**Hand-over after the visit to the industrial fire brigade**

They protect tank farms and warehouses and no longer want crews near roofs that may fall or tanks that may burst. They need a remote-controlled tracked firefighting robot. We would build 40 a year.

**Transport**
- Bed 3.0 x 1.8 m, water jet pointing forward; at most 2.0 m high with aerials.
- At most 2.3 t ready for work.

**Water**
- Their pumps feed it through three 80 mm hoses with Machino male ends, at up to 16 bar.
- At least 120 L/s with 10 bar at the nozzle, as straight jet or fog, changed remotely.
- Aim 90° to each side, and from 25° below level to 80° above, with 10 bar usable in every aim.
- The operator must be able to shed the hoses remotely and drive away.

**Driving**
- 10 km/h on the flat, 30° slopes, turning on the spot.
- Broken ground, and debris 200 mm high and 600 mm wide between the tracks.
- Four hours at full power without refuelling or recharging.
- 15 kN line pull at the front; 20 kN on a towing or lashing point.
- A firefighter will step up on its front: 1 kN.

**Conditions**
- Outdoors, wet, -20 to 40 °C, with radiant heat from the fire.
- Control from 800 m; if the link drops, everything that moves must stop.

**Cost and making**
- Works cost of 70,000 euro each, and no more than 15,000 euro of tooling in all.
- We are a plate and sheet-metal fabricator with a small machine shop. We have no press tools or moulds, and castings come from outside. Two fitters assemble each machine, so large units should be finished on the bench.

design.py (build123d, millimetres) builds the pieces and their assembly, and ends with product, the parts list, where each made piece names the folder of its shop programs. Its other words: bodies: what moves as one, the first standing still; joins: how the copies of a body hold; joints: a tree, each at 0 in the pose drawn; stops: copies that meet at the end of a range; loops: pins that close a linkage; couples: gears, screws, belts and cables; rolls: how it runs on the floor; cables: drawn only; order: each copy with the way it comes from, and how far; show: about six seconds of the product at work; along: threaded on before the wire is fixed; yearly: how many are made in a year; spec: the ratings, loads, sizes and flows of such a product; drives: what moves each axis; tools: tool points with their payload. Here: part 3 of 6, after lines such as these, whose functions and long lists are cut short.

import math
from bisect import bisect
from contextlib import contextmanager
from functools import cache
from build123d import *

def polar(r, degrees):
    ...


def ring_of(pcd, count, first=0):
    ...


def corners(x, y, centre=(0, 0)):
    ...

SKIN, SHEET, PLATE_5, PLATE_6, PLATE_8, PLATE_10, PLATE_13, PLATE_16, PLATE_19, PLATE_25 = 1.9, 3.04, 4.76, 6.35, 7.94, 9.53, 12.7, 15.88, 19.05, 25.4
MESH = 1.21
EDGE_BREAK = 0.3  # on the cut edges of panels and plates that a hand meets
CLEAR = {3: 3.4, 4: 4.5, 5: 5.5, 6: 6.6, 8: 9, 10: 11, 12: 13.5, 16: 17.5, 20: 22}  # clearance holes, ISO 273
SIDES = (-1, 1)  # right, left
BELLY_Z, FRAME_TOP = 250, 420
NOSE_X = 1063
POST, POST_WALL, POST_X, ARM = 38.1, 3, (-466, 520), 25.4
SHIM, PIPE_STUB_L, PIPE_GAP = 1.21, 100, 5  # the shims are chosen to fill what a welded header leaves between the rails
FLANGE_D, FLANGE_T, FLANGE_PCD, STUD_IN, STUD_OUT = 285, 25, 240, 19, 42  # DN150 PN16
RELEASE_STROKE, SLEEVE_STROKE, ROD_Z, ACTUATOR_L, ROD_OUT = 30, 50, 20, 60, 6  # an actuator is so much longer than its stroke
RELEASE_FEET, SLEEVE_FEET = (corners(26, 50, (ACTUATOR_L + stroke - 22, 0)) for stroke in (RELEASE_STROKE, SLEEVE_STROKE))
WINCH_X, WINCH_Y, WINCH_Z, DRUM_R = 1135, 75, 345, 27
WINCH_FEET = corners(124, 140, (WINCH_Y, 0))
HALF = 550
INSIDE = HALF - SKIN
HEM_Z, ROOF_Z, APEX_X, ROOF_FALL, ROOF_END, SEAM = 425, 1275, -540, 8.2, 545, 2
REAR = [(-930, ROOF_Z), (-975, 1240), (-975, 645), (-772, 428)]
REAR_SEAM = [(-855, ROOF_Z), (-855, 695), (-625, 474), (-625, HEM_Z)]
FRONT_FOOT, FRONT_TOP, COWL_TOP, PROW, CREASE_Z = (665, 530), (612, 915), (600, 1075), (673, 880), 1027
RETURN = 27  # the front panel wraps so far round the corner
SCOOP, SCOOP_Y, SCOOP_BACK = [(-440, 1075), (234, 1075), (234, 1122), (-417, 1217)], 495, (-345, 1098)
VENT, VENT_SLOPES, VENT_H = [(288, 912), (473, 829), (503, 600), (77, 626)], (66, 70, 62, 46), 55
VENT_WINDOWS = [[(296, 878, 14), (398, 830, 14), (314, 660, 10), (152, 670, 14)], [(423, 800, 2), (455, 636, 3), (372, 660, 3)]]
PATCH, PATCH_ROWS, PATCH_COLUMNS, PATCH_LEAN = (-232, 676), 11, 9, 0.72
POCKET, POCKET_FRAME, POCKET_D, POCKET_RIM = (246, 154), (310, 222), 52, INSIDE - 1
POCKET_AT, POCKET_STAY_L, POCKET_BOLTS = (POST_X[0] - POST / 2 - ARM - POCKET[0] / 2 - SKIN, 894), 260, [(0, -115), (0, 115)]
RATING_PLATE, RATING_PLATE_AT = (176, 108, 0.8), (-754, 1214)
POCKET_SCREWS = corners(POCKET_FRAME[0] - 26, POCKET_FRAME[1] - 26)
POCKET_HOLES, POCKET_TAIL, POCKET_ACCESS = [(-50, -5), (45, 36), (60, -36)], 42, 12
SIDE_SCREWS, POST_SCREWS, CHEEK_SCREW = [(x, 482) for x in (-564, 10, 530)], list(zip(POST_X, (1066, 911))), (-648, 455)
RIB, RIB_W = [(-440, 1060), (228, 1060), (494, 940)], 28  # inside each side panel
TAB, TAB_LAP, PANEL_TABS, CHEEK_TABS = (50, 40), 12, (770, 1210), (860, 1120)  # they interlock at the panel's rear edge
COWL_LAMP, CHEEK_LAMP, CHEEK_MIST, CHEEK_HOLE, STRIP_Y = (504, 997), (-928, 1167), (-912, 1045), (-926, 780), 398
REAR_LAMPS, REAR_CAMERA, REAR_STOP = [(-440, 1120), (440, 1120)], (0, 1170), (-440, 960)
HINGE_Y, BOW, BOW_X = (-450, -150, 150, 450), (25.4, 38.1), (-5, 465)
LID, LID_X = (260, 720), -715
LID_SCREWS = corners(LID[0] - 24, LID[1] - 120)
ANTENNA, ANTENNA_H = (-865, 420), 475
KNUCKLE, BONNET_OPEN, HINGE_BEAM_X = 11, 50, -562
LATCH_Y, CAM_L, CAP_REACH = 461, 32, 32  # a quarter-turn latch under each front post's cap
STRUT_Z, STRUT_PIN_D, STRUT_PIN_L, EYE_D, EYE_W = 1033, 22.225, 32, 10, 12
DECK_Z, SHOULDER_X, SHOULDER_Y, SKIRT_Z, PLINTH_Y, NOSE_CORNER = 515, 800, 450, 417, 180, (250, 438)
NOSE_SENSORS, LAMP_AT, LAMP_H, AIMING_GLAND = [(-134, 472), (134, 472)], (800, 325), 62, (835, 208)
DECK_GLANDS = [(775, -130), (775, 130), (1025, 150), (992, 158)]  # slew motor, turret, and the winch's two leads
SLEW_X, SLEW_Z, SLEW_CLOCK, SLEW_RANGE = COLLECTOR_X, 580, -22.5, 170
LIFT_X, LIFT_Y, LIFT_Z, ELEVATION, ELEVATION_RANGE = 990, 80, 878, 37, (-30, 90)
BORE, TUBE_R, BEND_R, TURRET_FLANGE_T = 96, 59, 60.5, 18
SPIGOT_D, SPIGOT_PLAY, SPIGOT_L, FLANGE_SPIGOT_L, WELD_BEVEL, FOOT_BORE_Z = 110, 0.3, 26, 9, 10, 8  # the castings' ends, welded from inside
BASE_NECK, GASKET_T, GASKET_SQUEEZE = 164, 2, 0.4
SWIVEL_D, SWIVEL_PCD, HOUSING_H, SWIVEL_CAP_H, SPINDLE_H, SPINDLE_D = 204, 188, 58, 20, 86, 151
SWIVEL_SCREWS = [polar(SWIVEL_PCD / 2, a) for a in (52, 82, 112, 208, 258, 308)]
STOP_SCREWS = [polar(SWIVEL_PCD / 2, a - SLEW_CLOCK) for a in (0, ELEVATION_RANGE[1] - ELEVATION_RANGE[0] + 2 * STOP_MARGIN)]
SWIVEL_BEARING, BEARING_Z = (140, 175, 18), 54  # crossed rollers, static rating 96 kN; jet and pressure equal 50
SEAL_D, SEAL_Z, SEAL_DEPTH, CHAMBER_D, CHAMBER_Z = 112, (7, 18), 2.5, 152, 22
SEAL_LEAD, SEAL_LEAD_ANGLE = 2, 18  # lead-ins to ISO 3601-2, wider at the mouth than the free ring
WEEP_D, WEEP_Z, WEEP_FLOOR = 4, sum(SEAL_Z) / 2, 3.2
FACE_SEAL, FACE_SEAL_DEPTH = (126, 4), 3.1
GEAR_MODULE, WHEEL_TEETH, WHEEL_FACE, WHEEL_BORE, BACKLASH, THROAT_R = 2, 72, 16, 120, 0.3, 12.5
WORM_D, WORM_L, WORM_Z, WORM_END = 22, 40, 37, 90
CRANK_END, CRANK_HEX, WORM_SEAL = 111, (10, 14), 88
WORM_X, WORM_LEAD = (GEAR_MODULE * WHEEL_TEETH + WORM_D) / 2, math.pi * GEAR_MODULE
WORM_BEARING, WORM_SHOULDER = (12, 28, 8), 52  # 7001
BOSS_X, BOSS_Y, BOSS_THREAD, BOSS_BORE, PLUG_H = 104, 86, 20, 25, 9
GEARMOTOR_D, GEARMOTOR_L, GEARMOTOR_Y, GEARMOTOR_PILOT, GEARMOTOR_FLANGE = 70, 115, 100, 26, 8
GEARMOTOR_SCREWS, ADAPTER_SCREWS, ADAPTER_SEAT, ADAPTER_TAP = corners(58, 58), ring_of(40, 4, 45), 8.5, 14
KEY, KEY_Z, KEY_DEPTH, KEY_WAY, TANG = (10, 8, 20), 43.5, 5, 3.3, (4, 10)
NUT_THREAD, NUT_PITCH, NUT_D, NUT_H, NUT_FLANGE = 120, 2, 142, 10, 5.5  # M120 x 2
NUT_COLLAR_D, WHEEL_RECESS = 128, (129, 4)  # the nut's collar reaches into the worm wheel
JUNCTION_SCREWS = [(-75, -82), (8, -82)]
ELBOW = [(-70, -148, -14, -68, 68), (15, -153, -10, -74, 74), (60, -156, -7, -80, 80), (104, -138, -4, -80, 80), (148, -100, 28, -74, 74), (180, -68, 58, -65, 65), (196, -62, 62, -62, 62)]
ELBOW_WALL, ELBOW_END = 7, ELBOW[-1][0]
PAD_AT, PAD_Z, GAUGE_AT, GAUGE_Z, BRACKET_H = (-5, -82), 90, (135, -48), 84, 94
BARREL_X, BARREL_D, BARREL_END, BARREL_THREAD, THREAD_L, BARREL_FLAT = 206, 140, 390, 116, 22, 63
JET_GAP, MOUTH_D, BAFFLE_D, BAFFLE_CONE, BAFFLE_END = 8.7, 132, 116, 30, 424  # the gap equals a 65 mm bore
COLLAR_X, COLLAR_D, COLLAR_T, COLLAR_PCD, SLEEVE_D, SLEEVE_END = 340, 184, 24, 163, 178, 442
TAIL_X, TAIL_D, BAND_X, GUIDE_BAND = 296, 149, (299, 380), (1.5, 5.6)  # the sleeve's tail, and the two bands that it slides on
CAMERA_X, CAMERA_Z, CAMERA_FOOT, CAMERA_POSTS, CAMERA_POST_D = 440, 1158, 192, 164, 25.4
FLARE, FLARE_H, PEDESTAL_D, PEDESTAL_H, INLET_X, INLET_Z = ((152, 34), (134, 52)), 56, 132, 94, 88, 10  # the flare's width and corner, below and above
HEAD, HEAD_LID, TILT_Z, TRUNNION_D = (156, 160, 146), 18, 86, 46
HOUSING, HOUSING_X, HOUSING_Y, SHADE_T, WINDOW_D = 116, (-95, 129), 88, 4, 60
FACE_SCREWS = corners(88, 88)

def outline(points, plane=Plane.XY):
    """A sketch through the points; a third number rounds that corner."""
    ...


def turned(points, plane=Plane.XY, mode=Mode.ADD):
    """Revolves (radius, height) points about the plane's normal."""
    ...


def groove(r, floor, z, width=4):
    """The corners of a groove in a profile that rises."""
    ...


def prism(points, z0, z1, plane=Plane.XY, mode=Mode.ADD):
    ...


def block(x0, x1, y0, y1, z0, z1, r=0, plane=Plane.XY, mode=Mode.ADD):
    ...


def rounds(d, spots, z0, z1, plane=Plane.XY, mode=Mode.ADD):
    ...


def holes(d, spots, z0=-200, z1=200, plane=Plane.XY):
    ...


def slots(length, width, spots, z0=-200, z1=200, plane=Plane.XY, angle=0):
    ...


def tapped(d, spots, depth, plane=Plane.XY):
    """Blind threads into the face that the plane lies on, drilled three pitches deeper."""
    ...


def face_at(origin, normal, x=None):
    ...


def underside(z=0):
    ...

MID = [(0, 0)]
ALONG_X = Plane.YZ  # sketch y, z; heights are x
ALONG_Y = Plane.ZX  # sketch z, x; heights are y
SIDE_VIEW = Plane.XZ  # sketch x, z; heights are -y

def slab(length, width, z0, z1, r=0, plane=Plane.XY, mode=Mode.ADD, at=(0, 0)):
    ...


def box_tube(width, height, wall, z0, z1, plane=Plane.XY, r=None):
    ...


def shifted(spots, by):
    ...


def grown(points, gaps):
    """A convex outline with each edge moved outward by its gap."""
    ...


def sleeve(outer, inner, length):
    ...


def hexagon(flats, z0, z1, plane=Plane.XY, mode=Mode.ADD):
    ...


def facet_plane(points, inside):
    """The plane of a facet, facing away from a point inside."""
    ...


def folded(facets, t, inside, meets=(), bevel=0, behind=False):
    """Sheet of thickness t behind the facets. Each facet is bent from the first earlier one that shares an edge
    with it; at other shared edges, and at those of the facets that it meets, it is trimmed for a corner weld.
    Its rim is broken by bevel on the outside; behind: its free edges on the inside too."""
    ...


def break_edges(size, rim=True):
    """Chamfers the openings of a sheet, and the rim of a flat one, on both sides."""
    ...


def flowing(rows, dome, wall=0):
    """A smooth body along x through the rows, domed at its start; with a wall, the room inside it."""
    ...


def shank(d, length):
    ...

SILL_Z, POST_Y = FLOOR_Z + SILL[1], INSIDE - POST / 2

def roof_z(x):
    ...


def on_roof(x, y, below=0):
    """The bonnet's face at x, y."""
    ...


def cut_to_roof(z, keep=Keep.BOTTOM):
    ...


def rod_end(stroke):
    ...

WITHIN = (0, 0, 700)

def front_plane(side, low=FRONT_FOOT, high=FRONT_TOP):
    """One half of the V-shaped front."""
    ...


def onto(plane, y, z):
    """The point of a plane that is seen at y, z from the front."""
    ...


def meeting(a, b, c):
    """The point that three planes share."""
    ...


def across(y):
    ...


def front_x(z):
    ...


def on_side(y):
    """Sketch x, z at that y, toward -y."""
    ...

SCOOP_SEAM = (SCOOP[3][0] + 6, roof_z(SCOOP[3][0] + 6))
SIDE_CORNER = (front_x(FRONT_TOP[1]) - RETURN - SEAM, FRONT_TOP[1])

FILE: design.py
@cache
def make_side_panel(bevel=EDGE_BREAK):
    rows = [(PATCH[0] + 30 * c + 11 * r * PATCH_LEAN, PATCH[1] + 11 * r) for r in range(PATCH_ROWS) for c in range(PATCH_COLUMNS)]
    with BuildPart() as p:
        prism([*REAR_SEAM, (front_x(HEM_Z) - RETURN - SEAM, HEM_Z), SIDE_CORNER, (SCOOP[1][0] - 1, SCOOP[1][1] - SEAM), (SCOOP[0][0] - SEAM, SCOOP[0][1] - SEAM),
               (SCOOP_SEAM[0] - SEAM, SCOOP_SEAM[1]), (APEX_X, ROOF_Z)], -SKIN / 2, SKIN / 2)
        slots(22, 4.5, rows)
        prism([(*p, 10) for p in grown(VENT, [15] * 4)], -5, 5, mode=Mode.SUBTRACT)
        slab(*POCKET, -5, 5, 2, mode=Mode.SUBTRACT, at=POCKET_AT)
        holes(8.7, shifted(POCKET_SCREWS, POCKET_AT))
        holes(CLEAR[8], SIDE_SCREWS)
        holes(CLEAR[6], POST_SCREWS)
        break_edges(bevel)
    return p.part


def side_vent(side, bevel):
    """A four-sided frustum; the origin lies in the plane of its outer rim."""
    top = [(x, side * VENT_H, z) for x, z in VENT]
    rim = [(x, 0, z) for x, z in grown(VENT, VENT_SLOPES)]
    with BuildPart() as p:
        folded([top, *([top[k - 1], top[k], rim[k], rim[k - 1]] for k in range(4))], SKIN, (330, 0, 720), bevel=bevel)
        for window in VENT_WINDOWS:
            prism(window, -5, 5, on_side(side * VENT_H), Mode.SUBTRACT)
        break_edges(bevel, rim=False)
    return p.part


VENT_LIFT = SKIN * max(math.cos(math.atan2(VENT_H, run)) for run in VENT_SLOPES)  # the slopes' inner edges stand on the panel


@cache
def make_right_vent(bevel=EDGE_BREAK):
    return side_vent(-1, bevel)


@cache
def make_left_vent(bevel=EDGE_BREAK):
    return side_vent(1, bevel)


@cache
def make_vent_mesh(bevel=EDGE_BREAK):
    with BuildPart() as p:
        prism([(*q, 8) for q in grown(VENT, [-8] * 4)], -MESH / 2, MESH / 2)
        with BuildSketch(Plane.XY.offset(-MESH)):
            add(outline([(*q, 8) for q in grown(VENT, [-22] * 4)]))
            with Locations((290, 755)), GridLocations(0, 12, 1, 19):
                bars = Rectangle(500, 5, mode=Mode.PRIVATE)
            add(bars, mode=Mode.INTERSECT)
        extrude(amount=2 * MESH, mode=Mode.SUBTRACT)
        break_edges(bevel)
    return p.part


def scoop_points(side):
    """Rim and back of the scoop, from its lower rear corner round."""
    (x, z), lean, fall = SCOOP_BACK, (SCOOP[3][0] - SCOOP[0][0]) / (SCOOP[3][1] - SCOOP[0][1]), (SCOOP[3][1] - SCOOP[2][1]) / (SCOOP[2][0] - SCOOP[3][0])
    rise = (SCOOP[2][1] + fall * (SCOOP[2][0] - x) - z) / (1 + fall * lean)
    back = [(x, z), (SCOOP[1][0], z), SCOOP[2], (x + lean * rise, z + rise)]
    return [(x, side * (INSIDE - 0.1), z) for x, z in SCOOP], [(x, side * SCOOP_Y, z) for x, z in back]


def scoop(side, bevel):
    rim, back = scoop_points(side)
    with BuildPart() as p:
        folded([back, [back[0], back[1], rim[1], rim[0]], [back[3], back[0], rim[0], rim[3]]], SKIN, (-400, 0, 1000), bevel=bevel)
    return p.part


@cache
def make_right_scoop(bevel=EDGE_BREAK):
    return scoop(-1, bevel)


@cache
def make_left_scoop(bevel=EDGE_BREAK):
    return scoop(1, bevel)


SCOOP_L = math.dist(SCOOP[2], SCOOP[3])


@cache
def make_scoop_ceiling(bevel=EDGE_BREAK):
    with BuildPart() as p:
        slab(SCOOP_L, INSIDE - SCOOP_Y + 6, 0, SKIN)
        break_edges(bevel)
    return p.part


@cache
def make_pocket():
    """A tray that the rear post carries, so that a side panel comes off without a lead or hose on it; z = 0 is its rim."""
    x, y = POCKET[0] / 2 + SKIN, POCKET[1] / 2 + SKIN
    rim = [(-x, -y, 0), (x, -y, 0), (x, y, 0), (-x, y, 0)]
    back = [(a, b, -POCKET_D) for a, b, _ in rim]
    with BuildPart() as p:
        folded([back, *([back[k - 1], back[k], rim[k], rim[k - 1]] for k in range(4))], SKIN, (0, 0, 0))
        holes(22.5, POCKET_HOLES)
    return p.part


@cache
def make_pocket_stay():
    """Welded on the pocket's front wall, and screwed to the rear post: the heads pass through one wall and bear on the other."""
    with BuildPart() as p:
        box_tube(ARM, ARM, POST_WALL, -POCKET_STAY_L / 2, POCKET_STAY_L / 2, r=4)
        holes(CLEAR[6], POCKET_BOLTS, plane=ALONG_X)
        holes(POCKET_ACCESS, POCKET_BOLTS, -ARM, 0, ALONG_X)
    return p.part


@cache
def make_rating_plate():
    with BuildPart() as p:
        slab(*RATING_PLATE[:2], 0, RATING_PLATE[2], 3)
    return p.part

@cache
def make_pocket_frame(bevel=EDGE_BREAK):
    with BuildPart() as p:
        slab(*POCKET_FRAME, 0, SKIN, 6)
        slab(POCKET[0] - 2, POCKET[1] - 2, 0, SKIN, 2, mode=Mode.SUBTRACT)
        holes(CLEAR[6], POCKET_SCREWS)
        break_edges(bevel)
    return p.part


@cache
def make_rear_cheek(bevel=EDGE_BREAK):
    with BuildPart() as p:
        prism([*((*q, 4) for q in REAR), (REAR_SEAM[3][0] - SEAM, REAR[3][1]), *((x - SEAM, z) for x, z in REAR_SEAM[2::-1])], -SKIN / 2, SKIN / 2)
        holes(12.5, [CHEEK_LAMP, CHEEK_MIST])
        holes(24, [CHEEK_HOLE])
        holes(CLEAR[8], [CHEEK_SCREW])
        break_edges(bevel)
    return p.part


BACK = face_at((REAR[1][0], 0, 0), (-1, 0, 0), (0, -1, 0))
UNDERCUT = Plane(Vector(REAR[3][0], 0, REAR[3][1]) * 0.5 + Vector(REAR[2][0], 0, REAR[2][1]) * 0.5, z_dir=(REAR[3][1] - REAR[2][1], 0, REAR[2][0] - REAR[3][0]))


@cache
def make_rear_cover(bevel=EDGE_BREAK):
    run = [(APEX_X - SEAM, ROOF_Z), *REAR]
    faces = [[(a[0], -INSIDE, a[1]), (b[0], -INSIDE, b[1]), (b[0], INSIDE, b[1]), (a[0], INSIDE, a[1])] for a, b in zip(run, run[1:])]
    with BuildPart() as p:
        folded([faces[k] for k in (2, 1, 3, 0)], SKIN, WITHIN, bevel=bevel)
        slab(LID[0] - 50, LID[1] - 40, ROOF_Z - 5, ROOF_Z, 20, mode=Mode.SUBTRACT, at=(LID_X, 0))
        holes(8.7, shifted(LID_SCREWS, (LID_X, 0)), ROOF_Z - 5, ROOF_Z)
        holes(16.5, [(ANTENNA[0], s * ANTENNA[1]) for s in SIDES], ROOF_Z - 5, ROOF_Z)
        holes(CLEAR[8], [(HINGE_BEAM_X, s * POST_Y) for s in SIDES], ROOF_Z - 5, ROOF_Z)
        holes(12.5, REAR_LAMPS, -5, 0, BACK)
        holes(16.5, [REAR_CAMERA], -5, 0, BACK)
        holes(22.5, [REAR_STOP], -5, 0, BACK)
        holes(16.5, MID, -5, 0, UNDERCUT)
        slots(300, 10, [(s * 190, 720 + 32 * k) for k in range(10) for s in SIDES], -5, 0, BACK)
        break_edges(bevel, rim=False)
    return p.part


@cache
def make_service_lid(bevel=EDGE_BREAK):
    with BuildPart() as p:
        slab(*LID, 0, SKIN, 20)
        holes(CLEAR[6], LID_SCREWS)
        break_edges(bevel)
    return p.part


HINGE_PIN = [(KNUCKLE / 2 + 0.1, 0)]
BONNET_AXIS = Axis((APEX_X, 0, ROOF_Z + HINGE_PIN[0][0]), (0, -1, 0))


@cache
def make_hinge():
    """The leaf on the rear cover; the origin lies on the apex."""
    with BuildPart() as p:
        block(-36, -7, -62, 62, 0, 3, 3)
        for s in SIDES:
            rounds(KNUCKLE, HINGE_PIN, s * 30, s * 58, ALONG_Y)
            block(-8, 0, s * 30, s * 58, 0, 3)
        holes(6, HINGE_PIN, plane=ALONG_Y)
    return p.part


@cache
def make_hinge_leaf():
    """The leaf on the bonnet."""
    slope = Plane.XY.rotated((0, ROOF_FALL, 0))
    with BuildPart() as p:
        block(7, 36, -62, 62, 0, 3, 3, slope)
        block(0, 8, -29.8, 29.8, 0.5, 3, plane=slope)
        rounds(KNUCKLE, HINGE_PIN, -29.8, 29.8, ALONG_Y)
        holes(6.1, HINGE_PIN, plane=ALONG_Y)
    return p.part


@cache
def make_hinge_pin():
    with BuildPart() as p:
        turned([(0, -55), (2.5, -55), (3, -54), (3, 54), (2.5, 55), (0, 55)])
    return p.part


@cache
def make_latch():
    """Goes into the bonnet from below; z = 0 is the bonnet's face."""
    with BuildPart() as p:
        turned([(6, 7), (11, 7), (11, -SKIN), (14, -SKIN), (14, -SKIN - PLATE_10), (6, -SKIN - PLATE_10)])
    return p.part


@cache
def make_latch_cam():
    """With its spindle, which a square key turns."""
    top = -SKIN - PLATE_10
    with BuildPart() as p:
        rounds(11.9, MID, top, 7)
        block(-9, CAM_L, -9, 9, top - 4, top, 6)
        slab(7, 7, 0, 7, mode=Mode.SUBTRACT)
    return p.part


# Two 750 N gas struts raise the unlatched bonnet, and hold it open with 280 N m against the 230 of its 43 kg.
STRUT_Y = POST_Y - POST / 2 - STRUT_PIN_L - EYE_W / 2
STRUT_FOOT, STRUT_HEAD = Vector(POST_X[0], 0, STRUT_Z), on_roof(BOW_X[0], 0, 16).from_local_coords((-(BOW[1] + STRUT_PIN_D) / 2, 0))
STRUT_L = (STRUT_HEAD - STRUT_FOOT).length
STRUT_STROKE = (Vector(Vertex(STRUT_HEAD).rotate(BONNET_AXIS, BONNET_OPEN).center()) - STRUT_FOOT).length - STRUT_L
STRUT_SPARE, PISTON_X = 5, STRUT_L - 60


@cache
def make_strut_pin():
    r, pin, clip = STRUT_PIN_D / 2, EYE_D / 2 - 0.05, STRUT_PIN_L + EYE_W + 0.3
    with BuildPart() as p:
        turned([(0, 0), (r, 0), (r, STRUT_PIN_L), (pin, STRUT_PIN_L), *groove(pin, 4, clip + 0.55, 1.1), (pin, clip + 3), (pin - 0.6, clip + 3.6), (0, clip + 3.6)])
    return p.part


@cache
def make_e_clip():
    with BuildPart() as p:
        rounds(16, MID, 0, 1)
        holes(8, MID)
        block(0, 9, -3.26, 3.26, 0, 1, mode=Mode.SUBTRACT)
    return p.part


def strut_eye(x):
    rounds(18, [(x, 0)], -EYE_W / 2, EYE_W / 2)
    holes(EYE_D, [(x, 0)])


@cache
def make_strut_rod():
    """x runs along the shut strut from its lower eye."""
    with BuildPart() as p:
        turned([(0, 0), (5, 0), (5, PISTON_X), (8.95, PISTON_X), (8.95, PISTON_X + 20), (0, PISTON_X + 20)], ALONG_X)
        strut_eye(0)
    return p.part


@cache
def make_strut():
    guide, floor = PISTON_X - STRUT_STROKE, PISTON_X + 20 + STRUT_SPARE
    with BuildPart() as p:
        turned([(5.05, guide - 40), (11, guide - 40), (11, STRUT_L - 26), (5, STRUT_L - 22), (5, STRUT_L), (0, STRUT_L), (0, floor), (9, floor), (9, guide), (5.05, guide)], ALONG_X)
        strut_eye(STRUT_L)
    return p.part


@cache
def make_hinge_beam():
    """Under the rear cover's front edge."""
    with BuildPart() as p:
        box_tube(*BOW, POST_WALL, 3 - INSIDE, INSIDE - 3, ALONG_Y)
        holes(CLEAR[8], [(0, s * POST_Y) for s in SIDES])
    return p.part


@cache
def make_panel_rib():
    strips = [[(a[0], -RIB_W / 2, a[1]), (b[0], -RIB_W / 2, b[1]), (b[0], RIB_W / 2, b[1]), (a[0], RIB_W / 2, a[1])] for a, b in zip(RIB, RIB[1:])]
    with BuildPart() as p:
        folded(strips, SHEET, WITHIN)
    return p.part


@cache
def make_panel_tab():
    with BuildPart() as p:
        slab(*TAB, -SHEET, 0, 6)
    return p.part


@cache
def make_roof_bow():
    with BuildPart() as p:
        box_tube(*BOW, SKIN, 3 - INSIDE, INSIDE - 3, ALONG_Y)
    return p.part


def camera_post(x):
    with BuildPart() as p:
        rounds(CAMERA_POST_D, MID, -60, 0)
        cut_to_roof(roof_z(x) - CAMERA_Z, Keep.TOP)
        holes(8, MID)
    return p.part


@cache
def make_front_camera_post():
    return camera_post(CAMERA_X + CAMERA_POSTS / 2)


@cache
def make_rear_camera_post():
    return camera_post(CAMERA_X - CAMERA_POSTS / 2)


UNDER_DECK = (750, 0, 300)


def deck_facets(s):
    """One side of the deck and nose, by name."""
    corner, outer, inner = Vector(FRONT_FOOT[0], s * HALF, FRONT_FOOT[1]), Vector(SHOULDER_X, s * HALF, DECK_Z), Vector(SHOULDER_X, s * SHOULDER_Y, DECK_Z)
    nose, root, lip = Vector(NOSE_X, s * NOSE_CORNER[0], NOSE_CORNER[1]), onto(front_plane(s), s * PLINTH_Y, DECK_Z), Vector(NOSE_X, s * PLINTH_Y, DECK_Z)
    wing = facet_plane([inner, nose, root], UNDER_DECK)
    valley = meeting(wing, across(s * PLINTH_Y), face_at(lip, (1, 0, 0)))
    crease = meeting(wing, facet_plane([corner, outer, inner], UNDER_DECK), front_plane(s))
    down = lambda p, z: Vector(p.X, p.Y, z)
    along = lambda f, z: down(inner + (nose - inner) * f, z)
    return {"shoulder": [corner, outer, inner, crease], "wing": [crease, inner, nose, valley, root], "gusset": [root, valley, lip],
            "side": [corner, outer, down(outer, SKIRT_Z), Vector(front_x(SKIRT_Z) - RETURN, s * HALF, SKIRT_Z), corner - Vector(RETURN, 0, 0)],
            "step": [outer, inner, down(inner, SKIRT_Z), down(outer, SKIRT_Z)],
            "arch": [inner, nose, down(nose, BELLY_Z), along(0.86, BELLY_Z), along(0.86, 385), along(0.84, 403), along(0.78, 413), down(inner, SKIRT_Z)],
            "nose": [lip, valley, nose, down(nose, BELLY_Z)], "top": [root, lip]}


DECK = {s: deck_facets(s) for s in SIDES}
DECK_TOP = [*DECK[-1]["top"], *DECK[1]["top"][::-1], onto(front_plane(1), 0, DECK_Z)]
DECK_NOSE = [*DECK[-1]["nose"], *DECK[1]["nose"][::-1]]


def deck_sheet(side, *names, bevel=0):
    others = [f for name, f in DECK[side].items() if name not in (*names, "nose", "top")]
    folded([DECK[side][name] for name in names], SHEET, UNDER_DECK, [*others, DECK_TOP, DECK_NOSE], bevel, behind=True)


def on_wing(side, where):
    wing = facet_plane(DECK[side]["wing"], UNDER_DECK)
    return Plane(meeting(wing, across(side * where[1]), face_at((where[0], 0, 0), (1, 0, 0))), z_dir=wing.z_dir)


@cache
def make_deck_top(bevel=EDGE_BREAK):
    with BuildPart() as p:
        folded([DECK_TOP, DECK_NOSE], SHEET, UNDER_DECK, [DECK[s][name] for s in SIDES for name in ("gusset", "wing", "arch")], bevel=bevel, behind=True)
        top, front = Plane.XY.offset(DECK_Z), ALONG_X.offset(NOSE_X)
        holes(162, [(SLEW_X, 0)], -5, 0, top)
        holes(CLEAR[20], shifted(ring_of(FLANGE_PCD, 8), (SLEW_X, 0)), -SHEET, 0, top)
        holes(16.5, DECK_GLANDS, -5, 0, top)
        holes(16.5, NOSE_SENSORS, -5, 0, front)
        holes(CLEAR[10] + 1, shifted(WINCH_FEET, (0, WINCH_Z)), -5, 0, front)
        break_edges(bevel, rim=False)
    return p.part


def deck_wing(side, bevel):
    with BuildPart() as p:
        deck_sheet(side, "wing", "shoulder", bevel=bevel)
        holes(12.5, MID, -5, 1, on_wing(side, LAMP_AT))
        if side < 0:
            holes(16.5, MID, -5, 1, on_wing(side, AIMING_GLAND))
        break_edges(bevel, rim=False)
    return p.part


@cache
def make_right_wing(bevel=EDGE_BREAK):
    return deck_wing(-1, bevel)


@cache
def make_left_wing(bevel=EDGE_BREAK):
    return deck_wing(1, bevel)


def deck_skirt(side, bevel):
    with BuildPart() as p:
        deck_sheet(side, "step", "side", "arch", bevel=bevel)
    return p.part


@cache
def make_right_skirt(bevel=EDGE_BREAK):
    return deck_skirt(-1, bevel)


@cache
def make_left_skirt(bevel=EDGE_BREAK):
    return deck_skirt(1, bevel)


@cache
def make_deck_gusset(bevel=EDGE_BREAK):
    """The left one; the right one is the same, moved across."""
    with BuildPart() as p:
        deck_sheet(1, "gusset")
        if bevel:  # its longest edge is welded to the wing, and stays square
            chamfer([edge for face in faces().filter_by(Axis.Y) for edge in face.edges().sort_by(SortBy.LENGTH)[:-1]], bevel)
    return p.part


# ---------------------------------------------------------------- monitor
# A swivel's z runs with the water from the face that it is bolted to; its worm lies along y, at +x.
BASE_H = SLEW_Z - DECK_Z
SEAL_RECESS = FACE_SEAL[0] + 2 * FACE_SEAL[1]
WORM_BORE = face_at((WORM_X, 0, WORM_Z), (0, 1, 0))
WHEEL_Z = WORM_Z - WHEEL_FACE / 2
NUT_SEAT_Z = WHEEL_Z + WHEEL_RECESS[1]


@cache
def make_monitor_base():
    """Its raised face passes through the deck and closes on the riser flange; the deck lies under a rubber ring."""
    r, rim, neck, under, head = BORE / 2, FLANGE_D / 2, BASE_NECK / 2, GASKET_T - GASKET_SQUEEZE, BASE_H - TURRET_FLANGE_T
    with BuildPart() as p:
        turned([(r, FACE_SEAL_DEPTH - SHEET), (SEAL_RECESS / 2, FACE_SEAL_DEPTH - SHEET), (SEAL_RECESS / 2, -SHEET), (80, -SHEET), (80, under), (rim - 1, under), (rim, under + 1), (rim, 19), (rim - 1, 20),
                (neck, 20), (neck, head), (SWIVEL_D / 2, head), (SWIVEL_D / 2, BASE_H - 0.5), (SWIVEL_D / 2 - 0.5, BASE_H), (r, BASE_H)])
        holes(CLEAR[20], ring_of(FLANGE_PCD, 8, -SLEW_CLOCK))
        holes(CLEAR[8], SWIVEL_SCREWS)
        holes(14, SWIVEL_SCREWS, -SHEET, 20)  # for the screws and their driver
    return p.part


@cache
def make_deck_gasket():
    with BuildPart() as p:
        rounds(FLANGE_D, MID, 0, GASKET_T)
        holes(169, MID)
        holes(CLEAR[20], ring_of(FLANGE_PCD, 8))
    return p.part


def boss_face(side):
    return face_at((WORM_X, side * BOSS_Y, WORM_Z), (0, side, 0))


@cache
def make_swivel_housing():
    """Either end of the worm's bore takes motor or plug. A weep hole drains the room between the water's seal and the grease's.
    Each seal's land has a lead-in at both ends, as the water's seal passes the weep groove on its way in and out."""
    bearing, land = SWIVEL_BEARING[1] / 2, SEAL_D / 2
    mouth = land + SEAL_LEAD * math.tan(math.radians(SEAL_LEAD_ANGLE))
    seal_land = lambda low, high: [(mouth, low), (land, low + SEAL_LEAD), (land, high - SEAL_LEAD), (mouth, high)]
    with BuildPart() as p:
        with BuildSketch():
            Circle(SWIVEL_D / 2)
            add(outline([(0, -BOSS_Y), (BOSS_X, -BOSS_Y, 3), (BOSS_X, BOSS_Y, 3), (0, BOSS_Y)]))
            fillet([v for v in vertices() if 0 < v.X < WORM_X], 9)
        extrude(amount=HOUSING_H)
        turned([(0, 0), (SEAL_RECESS / 2, 0), (SEAL_RECESS / 2, FACE_SEAL_DEPTH),
                *seal_land(FACE_SEAL_DEPTH, WEEP_Z - WEEP_FLOOR / 2), *seal_land(WEEP_Z + WEEP_FLOOR / 2, CHAMBER_Z), (CHAMBER_D / 2, CHAMBER_Z),
                (CHAMBER_D / 2, BEARING_Z), (bearing, BEARING_Z), (bearing, HOUSING_H - 0.5), (bearing + 0.5, HOUSING_H), (0, HOUSING_H)], mode=Mode.SUBTRACT)
        holes(WORM_BEARING[1], MID, plane=WORM_BORE)
        for d, depth in ((28.5, BOSS_BORE), (30, BOSS_THREAD)):  # M30 x 1.5 at both ends
            holes(d, MID, BOSS_Y - depth, SWIVEL_D, WORM_BORE)
            holes(d, MID, -SWIVEL_D, depth - BOSS_Y, WORM_BORE)
        for side in SIDES:
            tapped(5, ADAPTER_SCREWS, ADAPTER_TAP, boss_face(side))
        holes(8, [(0, WORM_Z)], WORM_X, BOSS_X, ALONG_X)  # grease nipple
        holes(WEEP_D, [(0, WEEP_Z)], -SWIVEL_D, 0, ALONG_X)
        holes(CLEAR[8], SWIVEL_SCREWS)
    return p.part


@cache
def make_swivel_cap():
    r, seat, lip, deep = SWIVEL_D / 2, SWIVEL_BEARING[1] / 2, SPINDLE_D / 2 + 0.5, BEARING_Z + SWIVEL_BEARING[2] - HOUSING_H
    with BuildPart() as p:
        turned([(seat + 0.5, 0), (r - 0.5, 0), (r, 0.5), (r, SWIVEL_CAP_H - 2), (r - 2, SWIVEL_CAP_H), (lip, SWIVEL_CAP_H), (lip, deep + 1), (seat - 5, deep + 1), (seat - 5, deep), (seat, deep), (seat, 0.5)])
        holes(8, SWIVEL_SCREWS)
        holes(6, STOP_SCREWS)
    return p.part


KEY_SEAT = face_at((0, 0, KEY_Z), (-1, 0, 0), (0, 0, 1))


@cache
def make_spindle():
    """Only its seals touch the housing. A casting's spigot stands in its socket, and the bevel under it is TIG-welded through the wall, all round, from the open nose:
    55 MPa from jet and pressure. The bearing's seat is finished afterwards."""
    socket, floor = SPIGOT_D / 2, SPINDLE_H - SPIGOT_L
    nose, thread, hub, seat, top, rim = SEAL_D / 2 - 0.2, NUT_THREAD / 2, WHEEL_BORE / 2 - 0.05, SWIVEL_BEARING[0] / 2 + 0.01, BEARING_Z + SWIVEL_BEARING[2], SPINDLE_D / 2
    relief = thread - 0.75 * NUT_PITCH
    with BuildPart() as p:
        turned([(BORE / 2, 1), (nose - 1, 1), (nose, 2), *(q for z in SEAL_Z for q in groove(nose, SEAL_D / 2 - SEAL_DEPTH, z)), (nose, CHAMBER_Z + 0.5),
                (relief, CHAMBER_Z + 0.5), (thread, CHAMBER_Z + 1.5), (thread, NUT_SEAT_Z), (relief, NUT_SEAT_Z), (relief, NUT_SEAT_Z + 2 * NUT_PITCH), (hub, NUT_SEAT_Z + 2 * NUT_PITCH), (hub, BEARING_Z + 0.5),
                (seat - 0.5, BEARING_Z + 0.5), (seat, BEARING_Z + 1), *groove(seat, seat - 0.5, top - 1, 2)[:3], (rim, top), (rim, SPINDLE_H - 4), (rim - 4, SPINDLE_H),
                (socket + 0.5, SPINDLE_H), (socket, SPINDLE_H - 0.5), (socket, floor), (BORE / 2, floor - WELD_BEVEL)])
        slots(KEY[2], KEY[0], MID, WHEEL_BORE / 2 - KEY_DEPTH, WHEEL_BORE, KEY_SEAT)
    return p.part


@cache
def make_stop_lug():
    """Welded on the spindle's end, it reaches over the cap to the stop screws; x is the radius, y the swivel's z."""
    low, top, root, tip = HOUSING_H + SWIVEL_CAP_H + 1, SPINDLE_H + 12, TUBE_R + 5, SWIVEL_PCD / 2 + 6
    with BuildPart() as p:
        prism([(root, SPINDLE_H), (SPINDLE_D / 2, SPINDLE_H), (SPINDLE_D / 2, low), (tip, low), (tip, top, 8), (root, top)], -PLATE_13 / 2, PLATE_13 / 2)
    return p.part


@cache
def make_key():
    with BuildPart() as p:
        with BuildSketch():
            SlotOverall(KEY[2], KEY[0])
        extrude(amount=KEY[1])
    return p.part


NUT_PINS, NUT_LOCKS = (ring_of(134, 2, first) for first in (0, 90))


@cache
def make_wheel_nut():
    """Draws worm wheel and bearing against the spindle's shoulder, and holds the spindle in against pressure and jet.
    Its collar bears in the wheel's recess; its flange is drilled for a pin spanner, and locked by two set screws."""
    with BuildPart() as p:
        rounds(NUT_D, MID, 0, NUT_FLANGE)
        rounds(NUT_COLLAR_D, MID, NUT_FLANGE, NUT_H)
        holes(NUT_THREAD, MID)
        holes(4.5, NUT_PINS)
        holes(4, NUT_LOCKS)
    return p.part


def throat(off):
    """How far the teeth rise round the worm, so far off the wheel's middle plane."""
    return THROAT_R - math.sqrt(THROAT_R ** 2 - off ** 2)


def tooth_outline(z):
    pitch, angle, off = GEAR_MODULE * WHEEL_TEETH / 2, math.radians(20), z - WHEEL_FACE / 2
    turn = math.degrees(math.asin(off / THROAT_R)) / WHEEL_TEETH
    involute = lambda a: math.tan(a) - a
    half = lambda r: math.degrees((WORM_LEAD / 4 - BACKLASH / 2 + throat(off) * math.tan(angle)) / pitch + involute(angle) - involute(math.acos(pitch * math.cos(angle) / r)))
    root, tip = pitch - 1.25 * GEAR_MODULE + throat(off), pitch + GEAR_MODULE
    radii, step, edges = (root, (root + tip) / 2, tip), 360 / WHEEL_TEETH, []
    for k in range(WHEEL_TEETH):
        up, down, following = ([Vector(*polar(r, turn + n * step + s * half(r)), z) for r in radii] for n, s in ((k, -1), (k, 1), (k + 1, -1)))
        edges += [Edge.make_three_point_arc(*up), Edge.make_line(up[2], down[2]), Edge.make_three_point_arc(*down[::-1]), Edge.make_line(down[0], following[0])]
    return Wire(edges)


@cache
def make_worm_wheel():
    """Throated, so that the worm bears along a line: 300 MPa at 150 N m, 400 at 260. z = 0 is the face that is recessed for the nut."""
    top = BEARING_Z - WHEEL_Z
    with BuildPart() as p:
        add(Solid.make_loft([tooth_outline(WHEEL_FACE * k / 4) for k in range(5)]))
        rounds(NUT_D, MID, WHEEL_FACE, top)
        rounds(SWIVEL_BEARING[0] + 8, MID, top - 4, top)
        turned([(0, 0), (WHEEL_BORE / 2, 0), (WHEEL_BORE / 2, top - 0.5), (WHEEL_BORE / 2 + 0.5, top), (0, top)], mode=Mode.SUBTRACT)
        holes(WHEEL_RECESS[0], MID, 0, WHEEL_RECESS[1])
        block(-WHEEL_BORE / 2 - KEY_WAY, 0, -KEY[0] / 2, KEY[0] / 2, 0, top, mode=Mode.SUBTRACT)
    return p.part


WORM_TIP, WORM_ROOT = WORM_D / 2 + GEAR_MODULE, WORM_D / 2 - 1.25 * GEAR_MODULE
GROOVE_FLAT = WORM_LEAD / 2 - 2.5 * GEAR_MODULE * math.tan(math.radians(20))


@cache
def make_worm():
    """Right-handed, one start. The motor's tang drives the slot at +z; a 10 mm ratchet spanner fits the hexagon at -z."""
    journal, wide = WORM_BEARING[0] / 2 + 0.005, GROOVE_FLAT / 2 + (WORM_TIP + 0.3 - WORM_ROOT) * math.tan(math.radians(20))
    shaft = journal - 0.1
    middle = [(WORM_TIP, WORM_L / 2), (8, WORM_L / 2), (8, WORM_SHOULDER), (journal, WORM_SHOULDER), (journal, WORM_SHOULDER + 9), (shaft, WORM_SHOULDER + 9.5)]
    crank, tang = groove(shaft, 4.75, WORM_SEAL, 2) + [(shaft, CRANK_END), (0, CRANK_END)], [(shaft, WORM_END - 0.6), (shaft - 0.6, WORM_END), (0, WORM_END)]
    gap = outline([(WORM_ROOT, -GROOVE_FLAT / 2), (WORM_TIP + 0.3, -wide), (WORM_TIP + 0.3, wide), (WORM_ROOT, GROOVE_FLAT / 2)], Plane.XZ).face()
    turn = Solid.sweep(gap, Wire(Edge.make_helix(WORM_LEAD, WORM_LEAD, WORM_D / 2)), is_frenet=True)
    with BuildPart() as p:
        turned([(r, -z) for r, z in reversed(middle + crank)] + middle + tang)
        for k in range(-4, 4):
            add(Pos(0, 0, k * WORM_LEAD) * turn, mode=Mode.SUBTRACT)
        slab(20, TANG[0], WORM_END - TANG[1], WORM_END, mode=Mode.SUBTRACT)
        with BuildSketch(Plane.XY.offset(-CRANK_END)):
            Circle(WORM_TIP)
            RegularPolygon(CRANK_HEX[0] / 2, 6, major_radius=False, mode=Mode.SUBTRACT)
        extrude(amount=CRANK_HEX[1], mode=Mode.SUBTRACT)
    return p.part


PLUG_NOSE = WORM_SHOULDER + WORM_BEARING[2] - BOSS_Y


def bore_plug(outside):
    """Stands in the housing from z = 0 and bears on a bearing's outer ring."""
    turned([(6, PLUG_NOSE + 2.5), (6.6, PLUG_NOSE + 1), (11.5, PLUG_NOSE + 1), (11.5, PLUG_NOSE), (13.4, PLUG_NOSE), (13.9, PLUG_NOSE + 0.5), *outside])


@cache
def make_worm_plug():
    """Screwed in until the worm's bearings have no play, and locked by its nut."""
    with BuildPart() as p:
        bore_plug([(13.9, -17), (15, -16), (15, PLUG_H - 1), (14, PLUG_H), (6, PLUG_H)])
        holes(4, ring_of(20, 2), PLUG_H - 4, PLUG_H)  # for a pin spanner
    return p.part


@cache
def make_lock_nut():
    with BuildPart() as p:
        turned([(15, 0), (22.5, 0), (22.5, 5), (19, 7), (15, 7)])
        with PolarLocations(22.5, 4):
            Box(4, 5, 20, mode=Mode.SUBTRACT)
    return p.part


@cache
def make_motor_adapter():
    """Its spigot centres it in the worm's bore; four sunk screws take the motor's torque and the worm's thrust."""
    top, pilot = GEARMOTOR_Y - BOSS_Y, GEARMOTOR_PILOT / 2
    with BuildPart() as p:
        bore_plug([(13.9, -24), (14.23, -23), (14.23, 0), (25, 0), (25, top), (0, top), (0, PLUG_NOSE + 2.5)])
        slab(GEARMOTOR_D, GEARMOTOR_D, top - GEARMOTOR_FLANGE, top, 6)
        turned([(0, PLUG_NOSE), (6, PLUG_NOSE), (6, top - 3), (pilot, top - 3), (pilot, top - 0.5), (pilot + 0.5, top), (0, top)], mode=Mode.SUBTRACT)
        holes(CLEAR[5], ADAPTER_SCREWS)
        holes(9, ADAPTER_SCREWS, ADAPTER_SEAT, top)
        holes(5, GEARMOTOR_SCREWS)
    return p.part


@cache
def make_gearmotor():
    r, pilot = GEARMOTOR_D / 2, GEARMOTOR_PILOT / 2 - 0.03
    with BuildPart() as p:
        turned([(0, -2), (pilot, -2), (pilot, 0), (r - 1, 0), (r - 1, 42), (r - 2, 43), (r, 44), (r, GEARMOTOR_L - 6), (r - 6, GEARMOTOR_L), (0, GEARMOTOR_L)])
        slab(GEARMOTOR_D, GEARMOTOR_D, 0, GEARMOTOR_FLANGE, 6)
        holes(10, MID, -2, 20)
        holes(CLEAR[5], GEARMOTOR_SCREWS)
    return p.part


@cache
def make_gearmotor_shaft():
    end = WORM_END - GEARMOTOR_Y
    with BuildPart() as p:
        rounds(9.9, MID, end + 0.5, 20)
        slab(9, 3.94, end - 9, end + 0.5)
    return p.part


TURRET_Z = SLEW_Z + SPINDLE_H
TURRET_L, TURRET_LEAN = math.hypot(LIFT_X - SLEW_X, LIFT_Z - TURRET_Z), math.degrees(math.atan2(LIFT_X - SLEW_X, LIFT_Z - TURRET_Z))
TURRET_END = LIFT_Y + TURRET_FLANGE_T


def turret_way(r, before, after):
    """The turret's waterway at radius r: up from the origin, out along x, up, and back; so much longer at its ends."""
    out = TURRET_END + BEND_R
    disc = lambda at, way: Face(Wire.make_circle(r, Plane(at, z_dir=way)))
    straight = lambda a, b: Solid.extrude(disc(a, Vector(b) - Vector(a)), Vector(b) - Vector(a))
    return [straight((0, -before, 0), (0, 0, 0)), Solid.revolve(disc((0, 0, 0), (0, 1, 0)), 90, Axis((BEND_R, 0, 0), (0, 0, -1))),
            straight((BEND_R, BEND_R, 0), (TURRET_END, BEND_R, 0)), Solid.revolve(disc((TURRET_END, BEND_R, 0), (1, 0, 0)), 90, Axis((TURRET_END, 2 * BEND_R, 0), (0, 0, 1))),
            straight((out, 2 * BEND_R, 0), (out, TURRET_L - BEND_R, 0)), Solid.revolve(disc((out, TURRET_L - BEND_R, 0), (0, 1, 0)), 90, Axis((TURRET_END, TURRET_L - BEND_R, 0), (0, 0, 1))),
            *([straight((TURRET_END, TURRET_L, 0), (TURRET_END - after, TURRET_L, 0))] if after else [])]


TURRET_FOOT = Plane((0, 0, 0), x_dir=(1, 0, 0), z_dir=(0, polar(1, TURRET_LEAN)[0], -polar(1, TURRET_LEAN)[1]))
TURRET_HEAD = face_at((TURRET_END, TURRET_L, 0), (-1, 0, 0), (0, -1, 0))


def turret_core(after):
    """The waterway above the foot's straight bore."""
    with BuildPart() as p:
        add(turret_way(BORE / 2, 25, after))
        block(-80, 120, -80, 80, -60, FOOT_BORE_Z, plane=TURRET_FOOT, mode=Mode.SUBTRACT)
    return p.part


@cache
def make_turret():
    """Cast in the plane of its bends; its foot is cut at the angle at which it leans forward, and both ends have a spigot. Jet and 16 bar give 83 MPa in the bends."""
    with BuildPart() as p:
        add(turret_way(TUBE_R, 25, 0))
        block(-80, 120, -80, 80, -60, 0, plane=TURRET_FOOT, mode=Mode.SUBTRACT)
        rounds(SPIGOT_D - SPIGOT_PLAY, MID, -SPIGOT_L, 0, TURRET_FOOT)
        rounds(SPIGOT_D - SPIGOT_PLAY, MID, 0, FLANGE_SPIGOT_L, TURRET_HEAD)
        add(turret_core(FLANGE_SPIGOT_L), mode=Mode.SUBTRACT)
        holes(BORE, MID, -SPIGOT_L, FOOT_BORE_Z, TURRET_FOOT)
    return p.part


@cache
def make_turret_flange(stock=0):
    """A slip-on flange: the turret's spigot ends half way through it, and a fillet is TIG-welded all round in the open bore; 35 MPa."""
    with BuildPart() as p:
        rounds(SWIVEL_D, MID, -TURRET_FLANGE_T, stock)
        block(-88, 0, -96, -40, -TURRET_FLANGE_T, stock, 10)
        holes(SPIGOT_D, MID)
        holes(CLEAR[8], SWIVEL_SCREWS)
        holes(4, JUNCTION_SCREWS)
    return p.part


@cache
def make_junction_box():
    with BuildPart() as p:
        block(-100, 22, -99, -65, -46, -10, 8)
        rounds(10, JUNCTION_SCREWS, -10, 0)
        holes(CLEAR[4], JUNCTION_SCREWS)
    return p.part


NECK_Y, DOME = LIFT_Y - SPINDLE_H, 60
PAD_SCREWS = shifted([(-18, 0), (18, 0)], PAD_AT)


def elbow_bosses(stock=0):
    for (x, y), z, length, width in ((PAD_AT, PAD_Z, 60, 24), (GAUGE_AT, GAUGE_Z, 28, 27)):
        with BuildSketch(Plane.XY.offset(z + stock)) as top:
            with Locations((x, y)):
                SlotOverall(length - stock * 0.1, width - stock * 0.1)
        extrude(top.sketch, 52 - z - stock, taper=-2.9)


@cache
def make_elbow():
    """x runs along the jet from the elevation axis, which is y."""
    with BuildPart() as p:
        add(flowing(ELBOW, DOME))
        rounds(2 * TUBE_R, MID, -80, NECK_Y, ALONG_Y)
        rounds(SPIGOT_D - SPIGOT_PLAY, MID, NECK_Y, NECK_Y + SPIGOT_L, ALONG_Y)
        elbow_bosses()
        add(flowing(ELBOW, DOME, ELBOW_WALL), mode=Mode.SUBTRACT)
        holes(BORE, MID, -80, NECK_Y + SPIGOT_L, ALONG_Y)
        tapped(6, PAD_SCREWS, 13, Plane.XY.offset(PAD_Z))
        holes(12, [GAUGE_AT], 30, GAUGE_Z)
    return p.part


@cache
def make_pressure_sensor():
    with BuildPart() as p:
        turned([*shank(12, 11), (9, 0), (9, 10), (22, 12), (22, 40), (18, 44), (0, 44)])
        hexagon(22, 0, 8)
    return p.part


@cache
def make_camera_bracket():
    run = [(16, 0), (-26, 0), (-26, BRACKET_H), (16, BRACKET_H)]
    strips = [[(-32, *a), (32, *a), (32, *b), (-32, *b)] for a, b in zip(run, run[1:])]
    with BuildPart() as p:
        folded([strips[k] for k in (1, 0, 2)], PLATE_5, (0, 0, 50))
        holes(CLEAR[6], [(-18, 0), (18, 0)])
    return p.part


@cache
def make_aiming_camera():
    """z = 0 is its foot."""
    axis = face_at((0, 0, 33), (1, 0, 0))
    with BuildPart() as p:
        turned([(0, -44), (22, -44), (30, -34), (30, 52), (33, 52), (33, 66), (24, 66), (24, 60), (0, 62)], axis)
        slab(60, 26, 0, 12, 4)
        prism([polar(r, a) for r, angles in ((36, range(30, 151, 20)), (29, range(150, 29, -20))) for a in angles], -10, 84, axis)  # sun shade
        holes(6, [(-18, 0), (18, 0)], 0, 11)
    return p.part


# The nozzle's round pieces have their z along the jet, measured from the elevation axis.
THREAD_END, NOSE_D, NOSE_L, SPIDER_T, SPIDER_ARM, SPIDER_HUB, STEM_D = BARREL_X + THREAD_L, 106, 15, 25, 12, 32, 22.225
NOSE_END, ADAPTER_SHOULDER = THREAD_END + NOSE_L, BARREL_X - 1.5
SPIDER_X = NOSE_END + SHIM
NOSE_SEAL, STEM_X = NOSE_END - 4, SPIDER_X + SPIDER_T
SLEEVE_X, SLEEVE_SEAL, NOZZLE_BORE, LOCK_X, LOCK_L = COLLAR_X + COLLAR_T, 366, 100, BARREL_X + 11, 15
ROD_SCREW, ROD_SEAT, ROD_SLOT = (8, 10, 13, 5.5), 9.8, (8.4, 14)  # ISO 7379: shoulder and head; the collar's T-slot for them
# The water leaves between the barrel's 45 degree mouth and the baffle's cone, 52 degrees off the axis. With the sleeve forward, 32 mm of its bore
# (over four thicknesses of the sheet) turn it into a straight jet; drawn back, the sleeve lets it go as a cone of fog. The water meets only that
# plain bore, so the actuator works against friction alone, some 300 N.
MOUTH_X = BARREL_END - (MOUTH_D - NOZZLE_BORE) / 2
BAFFLE_EDGE = MOUTH_X + (BAFFLE_D - NOZZLE_BORE) / 2 + JET_GAP * math.sqrt(2)
BAFFLE_X = BAFFLE_EDGE - (BAFFLE_D - STEM_D) / 2 * math.tan(math.radians(BAFFLE_CONE))
COLLAR_SCREWS = ring_of(COLLAR_PCD, 4, 45)
ACTUATOR_X, FLAT_L, ROD_AT = COLLAR_X - rod_end(SLEEVE_STROKE) - SLEEVE_STROKE, rod_end(SLEEVE_STROKE), (BARREL_FLAT + ROD_Z, 0)

ACTUATOR_SEAT = Plane((BARREL_FLAT, 0, ACTUATOR_X), x_dir=(0, 0, 1), z_dir=(1, 0, 0))


@cache
def make_nozzle_adapter():
    """Its nose seals in the barrel and clamps shim and spider; the shoulder stands clear with any shim."""
    r, nose, shoulder = BARREL_THREAD / 2, NOSE_D / 2 - 0.05, ADAPTER_SHOULDER  # M116 x 2
    with BuildPart() as p:
        turned([(55, ELBOW_END), (61.5, ELBOW_END), (61.5, shoulder), (r - 1.5, shoulder), (r - 1.5, BARREL_X + 4), (r, BARREL_X + 4), (r, THREAD_END - 1.5), (r - 1.5, THREAD_END), (nose, THREAD_END),
                (nose, NOSE_SEAL - 2), (nose - 2.3, NOSE_SEAL - 2), (nose - 2.3, NOSE_SEAL + 2), (nose, NOSE_SEAL + 2), (nose, NOSE_END - 0.5), (nose - 0.5, NOSE_END), (BORE / 2, NOSE_END), (BORE / 2, THREAD_END)])
    return p.part


@cache
def make_timing_shim():
    """Chosen from 0.3 to 2.2 thick, 18 degrees to the tenth, so that the barrel comes tight with the actuator's flat on the elbow's free side."""
    return sleeve(NOSE_D - 0.5, BORE, SHIM)


@cache
def make_lock_knob():
    with BuildPart() as p:
        turned([*shank(8, LOCK_L), (7, 0), (7, 6), (12.5, 8), (12.5, 18, 3), (0, 18)])
        holes(8, ring_of(29, 6), 0, 18)
    return p.part


@cache
def make_shoulder_screw():
    d, length, head, high = ROD_SCREW
    with BuildPart() as p:
        turned([*shank(6, 11), (d / 2, 0), (d / 2, length), (head / 2, length), (head / 2, length + high), (0, length + high)])
        hexagon(4, length + high - 3, length + high, mode=Mode.SUBTRACT)
    return p.part


@cache
def make_barrel():
    r, thread, bore = BARREL_D / 2 - 0.2, BARREL_THREAD / 2, NOZZLE_BORE / 2
    with BuildPart() as p:
        rear, front = (groove(r, BARREL_D / 2 - GUIDE_BAND[0], x + GUIDE_BAND[1] / 2, GUIDE_BAND[1]) for x in BAND_X)
        turned([(thread, BARREL_X), (r - 2, BARREL_X), (r, BARREL_X + 2), *rear, *groove(r, BARREL_D / 2 - SEAL_DEPTH, SLEEVE_SEAL), *front, (r, BARREL_END - 2), (r - 1, BARREL_END),
                (MOUTH_D / 2, BARREL_END), (bore, MOUTH_X), (bore, STEM_X), (NOSE_D / 2, STEM_X), (NOSE_D / 2, THREAD_END + 7.5), (NOSE_D / 2 + 0.7, THREAD_END + 6),
                (thread + 0.3, THREAD_END + 6), (thread + 0.3, THREAD_END + 1), (thread, THREAD_END + 1)])
        block(0, FLAT_L, -50, 50, 0, 20, plane=ACTUATOR_SEAT, mode=Mode.SUBTRACT)
        tapped(5, SLEEVE_FEET, 8, ACTUATOR_SEAT)
        holes(8, [(LOCK_X, 0)], 0, BARREL_D, ALONG_Y)
    return p.part


@cache
def make_guide_band():
    return sleeve(BARREL_D - 0.06, BARREL_D - 2 * GUIDE_BAND[0], GUIDE_BAND[1] - 0.1)


def spider_windows(gap=0):
    """The three openings between the arms, so much smaller all round."""
    with BuildSketch() as windows:
        Circle(NOZZLE_BORE / 2 - gap)
        Circle(SPIDER_HUB / 2 + gap, mode=Mode.SUBTRACT)
        with PolarLocations(NOZZLE_BORE / 4, 3):
            Rectangle(NOZZLE_BORE / 2, SPIDER_ARM + 2 * gap, mode=Mode.SUBTRACT)
        if not gap:
            fillet(windows.vertices(), 8.5)
    return windows.sketch


@cache
def make_spider():
    """Its arms carry the water's 15 kN on the baffle, with 140 MPa."""
    r = NOSE_D / 2 - 0.05
    with BuildPart() as p:
        turned([(0, 0), (r - 0.5, 0), (r, 0.5), (r, SPIDER_T - 0.5), (r - 0.5, SPIDER_T), (0, SPIDER_T)])
        extrude(spider_windows(), SPIDER_T, mode=Mode.SUBTRACT)
        holes(CLEAR[12], MID)
    return p.part


STEM_L, STEM_TAP = BAFFLE_X - STEM_X, 24


@cache
def make_stem():
    r = STEM_D / 2
    with BuildPart() as p:
        turned([(0, 0), (r - 0.5, 0), (r, 0.5), (r, STEM_L - 0.5), (r - 0.5, STEM_L), (0, STEM_L)])
        tapped(12, MID, STEM_TAP, underside())
        tapped(12, MID, STEM_TAP, Plane.XY.offset(STEM_L))
    return p.part


BAFFLE_T = BAFFLE_END - BAFFLE_X


@cache
def make_baffle():
    r, hole = BAFFLE_D / 2, CLEAR[12] / 2
    with BuildPart() as p:
        turned([(hole, 0), (STEM_D / 2, 0), (r, BAFFLE_EDGE - BAFFLE_X), (r, BAFFLE_T - 8), (r - 14, BAFFLE_T), (10, BAFFLE_T), (10, BAFFLE_T - 6), (hole, BAFFLE_T - 6)])
    return p.part


TAIL_FLAT = BARREL_FLAT - 2


@cache
def make_fog_sleeve():
    """Its tail is cut away beside the actuator. The bands guide it over 86 mm, so the rod can't cock it under a friction of 0.5."""
    r, bore, tail = SLEEVE_D / 2, BARREL_D / 2, TAIL_D / 2
    with BuildPart() as p:
        turned([(bore + 1, TAIL_X), (tail - 1, TAIL_X), (tail, TAIL_X + 1), (tail, SLEEVE_X), (r - 0.5, SLEEVE_X), (r, SLEEVE_X + 0.5), (r, SLEEVE_END - 3), (r - 3, SLEEVE_END), (r - 8, SLEEVE_END),
                (bore + 0.8, SLEEVE_END - 4), (bore, SLEEVE_END - 6), (bore, TAIL_X + 2.5)])
        block(TAIL_FLAT, r, -r, r, TAIL_X, COLLAR_X, mode=Mode.SUBTRACT)
        tapped(5, COLLAR_SCREWS, 13, underside(SLEEVE_X))
    return p.part


@cache
def make_sleeve_collar():
    """The shoulder screw in the actuator's rod drops into its T-slot, so that the actuator goes on after the barrel is screwed home."""
    r, bore = COLLAR_D / 2, TAIL_D / 2 + 0.15
    with BuildPart() as p:
        turned([(bore, COLLAR_X), (r - 3, COLLAR_X), (r, COLLAR_X + 3), (r, SLEEVE_X - 1), (r - 1, SLEEVE_X), (bore + 1, SLEEVE_X), (bore, SLEEVE_X - 1)])
        holes(CLEAR[5], COLLAR_SCREWS, COLLAR_X, SLEEVE_X)
        for width, floor in zip(ROD_SLOT, (COLLAR_X, COLLAR_X + ROD_SEAT)):
            slots(2 * (r - ROD_AT[0]) + width, width, [(r, 0)], floor, SLEEVE_X)
    return p.part


# ---------------------------------------------------------------- camera head
# A bought, sealed pan-tilt camera in cast aluminium, with its worm drives, encoders and slip ring inside
HEAD_Z = CAMERA_Z + PLATE_6 + PEDESTAL_H + 2


@cache
def make_pedestal():
    """A four-sided flare under a round neck; the housings pass its corners at any tilt. z = 0 is the top of its foot."""
    neck = PEDESTAL_D / 2
    with BuildPart() as p:
        slab(CAMERA_FOOT, CAMERA_FOOT, -PLATE_6, 0, 12)
        loft([outline([(*corner, r) for corner in ring_of(width * math.sqrt(2), 4, 45)], Plane.XY.offset(z)) for (width, r), z in zip(FLARE, (0, FLARE_H))], ruled=True)
        turned([(0, FLARE_H), (neck, FLARE_H), *groove(neck, neck - 1, PEDESTAL_H - 18, 1.5), (neck, PEDESTAL_H), (0, PEDESTAL_H)])
        rounds(18, [(0, INLET_Z)], -INLET_X, -neck, ALONG_X)  # socket
        holes(TRUNNION_D, MID, PEDESTAL_H - 30, PEDESTAL_H)
        holes(CLEAR[8], corners(CAMERA_POSTS, CAMERA_POSTS))
    return p.part


@cache
def make_camera_head():
    x, y, z = HEAD
    rim = lambda d, h: outline([(a * (x / 2 - d), b * (y / 2 - d), max(34 - d, 12)) for a, b in ((-1, -1), (1, -1), (1, 1), (-1, 1))], Plane.XY.offset(h))
    with BuildPart() as p:
        loft([rim(14, 0), rim(0, 24), rim(0, z - 1), rim(1, z), rim(0, z + 1), rim(0, z + 3), rim(26, z + HEAD_LID)], ruled=True)
        rounds(TRUNNION_D - 0.06, MID, -32, 0)
        rounds(9, [(0, z - 14)], 0, x / 2 + 2, ALONG_X)  # the lid's screw
        holes(TRUNNION_D, [(TILT_Z, 0)], plane=ALONG_Y)
    return p.part


def camera_housing(side):
    """x looks forward from the tilt axis; the origin lies in its middle, and its trunnion reaches the head's."""
    (back, front), inner, face = HOUSING_X, face_at((0, 0, 0), (0, -side, 0)), HOUSING - 2 * SHADE_T
    with BuildPart() as p:
        slab(HOUSING, HOUSING, back, front + 22, 24, ALONG_X)
        chamfer(p.faces().sort_by(Axis.X)[0].edges(), 5)
        slab(face, face, front, front + 22, 20, ALONG_X, Mode.SUBTRACT)
        prism([(front, -70), (front + 30, -70), (front + 30, 70), (front + 22, 50), (front, -25)], -70, 70, SIDE_VIEW, Mode.SUBTRACT)  # leaves the sun shade
        slab(face - 2, face - 2, front, front + 4, 19, ALONG_X)
        rounds(WINDOW_D + 10, MID, front + 4, front + 6, ALONG_X)
        rounds(6, FACE_SCREWS, front + 4, front + 6, ALONG_X)
        holes(WINDOW_D, MID, front + 3, front + 6, ALONG_X)
        if side < 0:  # the zoom camera's wiper
            rounds(12, [(39, -32)], front + 4, front + 12, ALONG_X)
            block(37, 41, -32, 32, front + 7, front + 11, plane=ALONG_X)
        rounds(96, MID, 0, HOUSING / 2 + HOUSING_Y - HEAD[1] / 2 - 1, inner)
        rounds(TRUNNION_D - 0.06, MID, 0, HOUSING / 2 + HOUSING_Y, inner)
    return p.part


@cache
def make_right_camera_housing():
    return camera_housing(-1)


@cache
def make_left_camera_housing():
    return camera_housing(1)


@cache
def make_camera_window():
    with BuildPart() as p:
        rounds(WINDOW_D, MID, 0, 3)
    return p.part


# ---------------------------------------------------------------- where each copy stands, and the order in which it goes in
X, Y, Z = Vector(1, 0, 0), Vector(0, 1, 0), Vector(0, 0, 1)
PLACES, BODIES, JOINS, ORDER, JOINTS, STOPS, LOOPS, COUPLES, DRIVES, WHEELS = {}, {"frame": []}, [], [], [], [], [], [], [], []
OPEN = [ORDER]  # the lists of steps of the groups that are being built


def at(x=0, y=0, z=0):
    return Plane((x, y, z), x_dir=X, z_dir=Z)


def spot(plane, where=(0, 0), z=0, turn=0, flip=False):
    """The plane moved to a spot of its own, turned about its normal, or turned over."""
    return Plane(plane.location * Pos(*where, z) * Rot(0, 0, turn) * Rot(180 * flip, 0, 0))


def outward(side, x, v, z):
    """Faces away from the robot's middle, with its y up."""
    return Plane((x, side * v, z), x_dir=(-side, 0, 0), z_dir=(0, side, 0))


def place(name, *planes, body="frame"):
    first = len(PLACES.setdefault(name, [])) + 1
    PLACES[name] += [plane.location for plane in planes]
    copies = [f"{name}-{first + k}" for k in range(len(planes))]
    BODIES.setdefault(body, []).extend(copies)
    return copies


def step(copies, way=None, travel=300, **words):
    OPEN[-1].append({"put": copies, **({"from": list(way), "travel": travel} if way and OPEN[-1] else {}), **words})
    return copies


def put(name, *planes, way=None, travel=300, body="frame", **words):
    """Places copies and adds their step; they come along the first plane's normal unless a way is given."""
    return step(place(name, *planes, body=body), None if {"path", "in_place"} & set(words) else way or planes[0].z_dir, travel, **words)
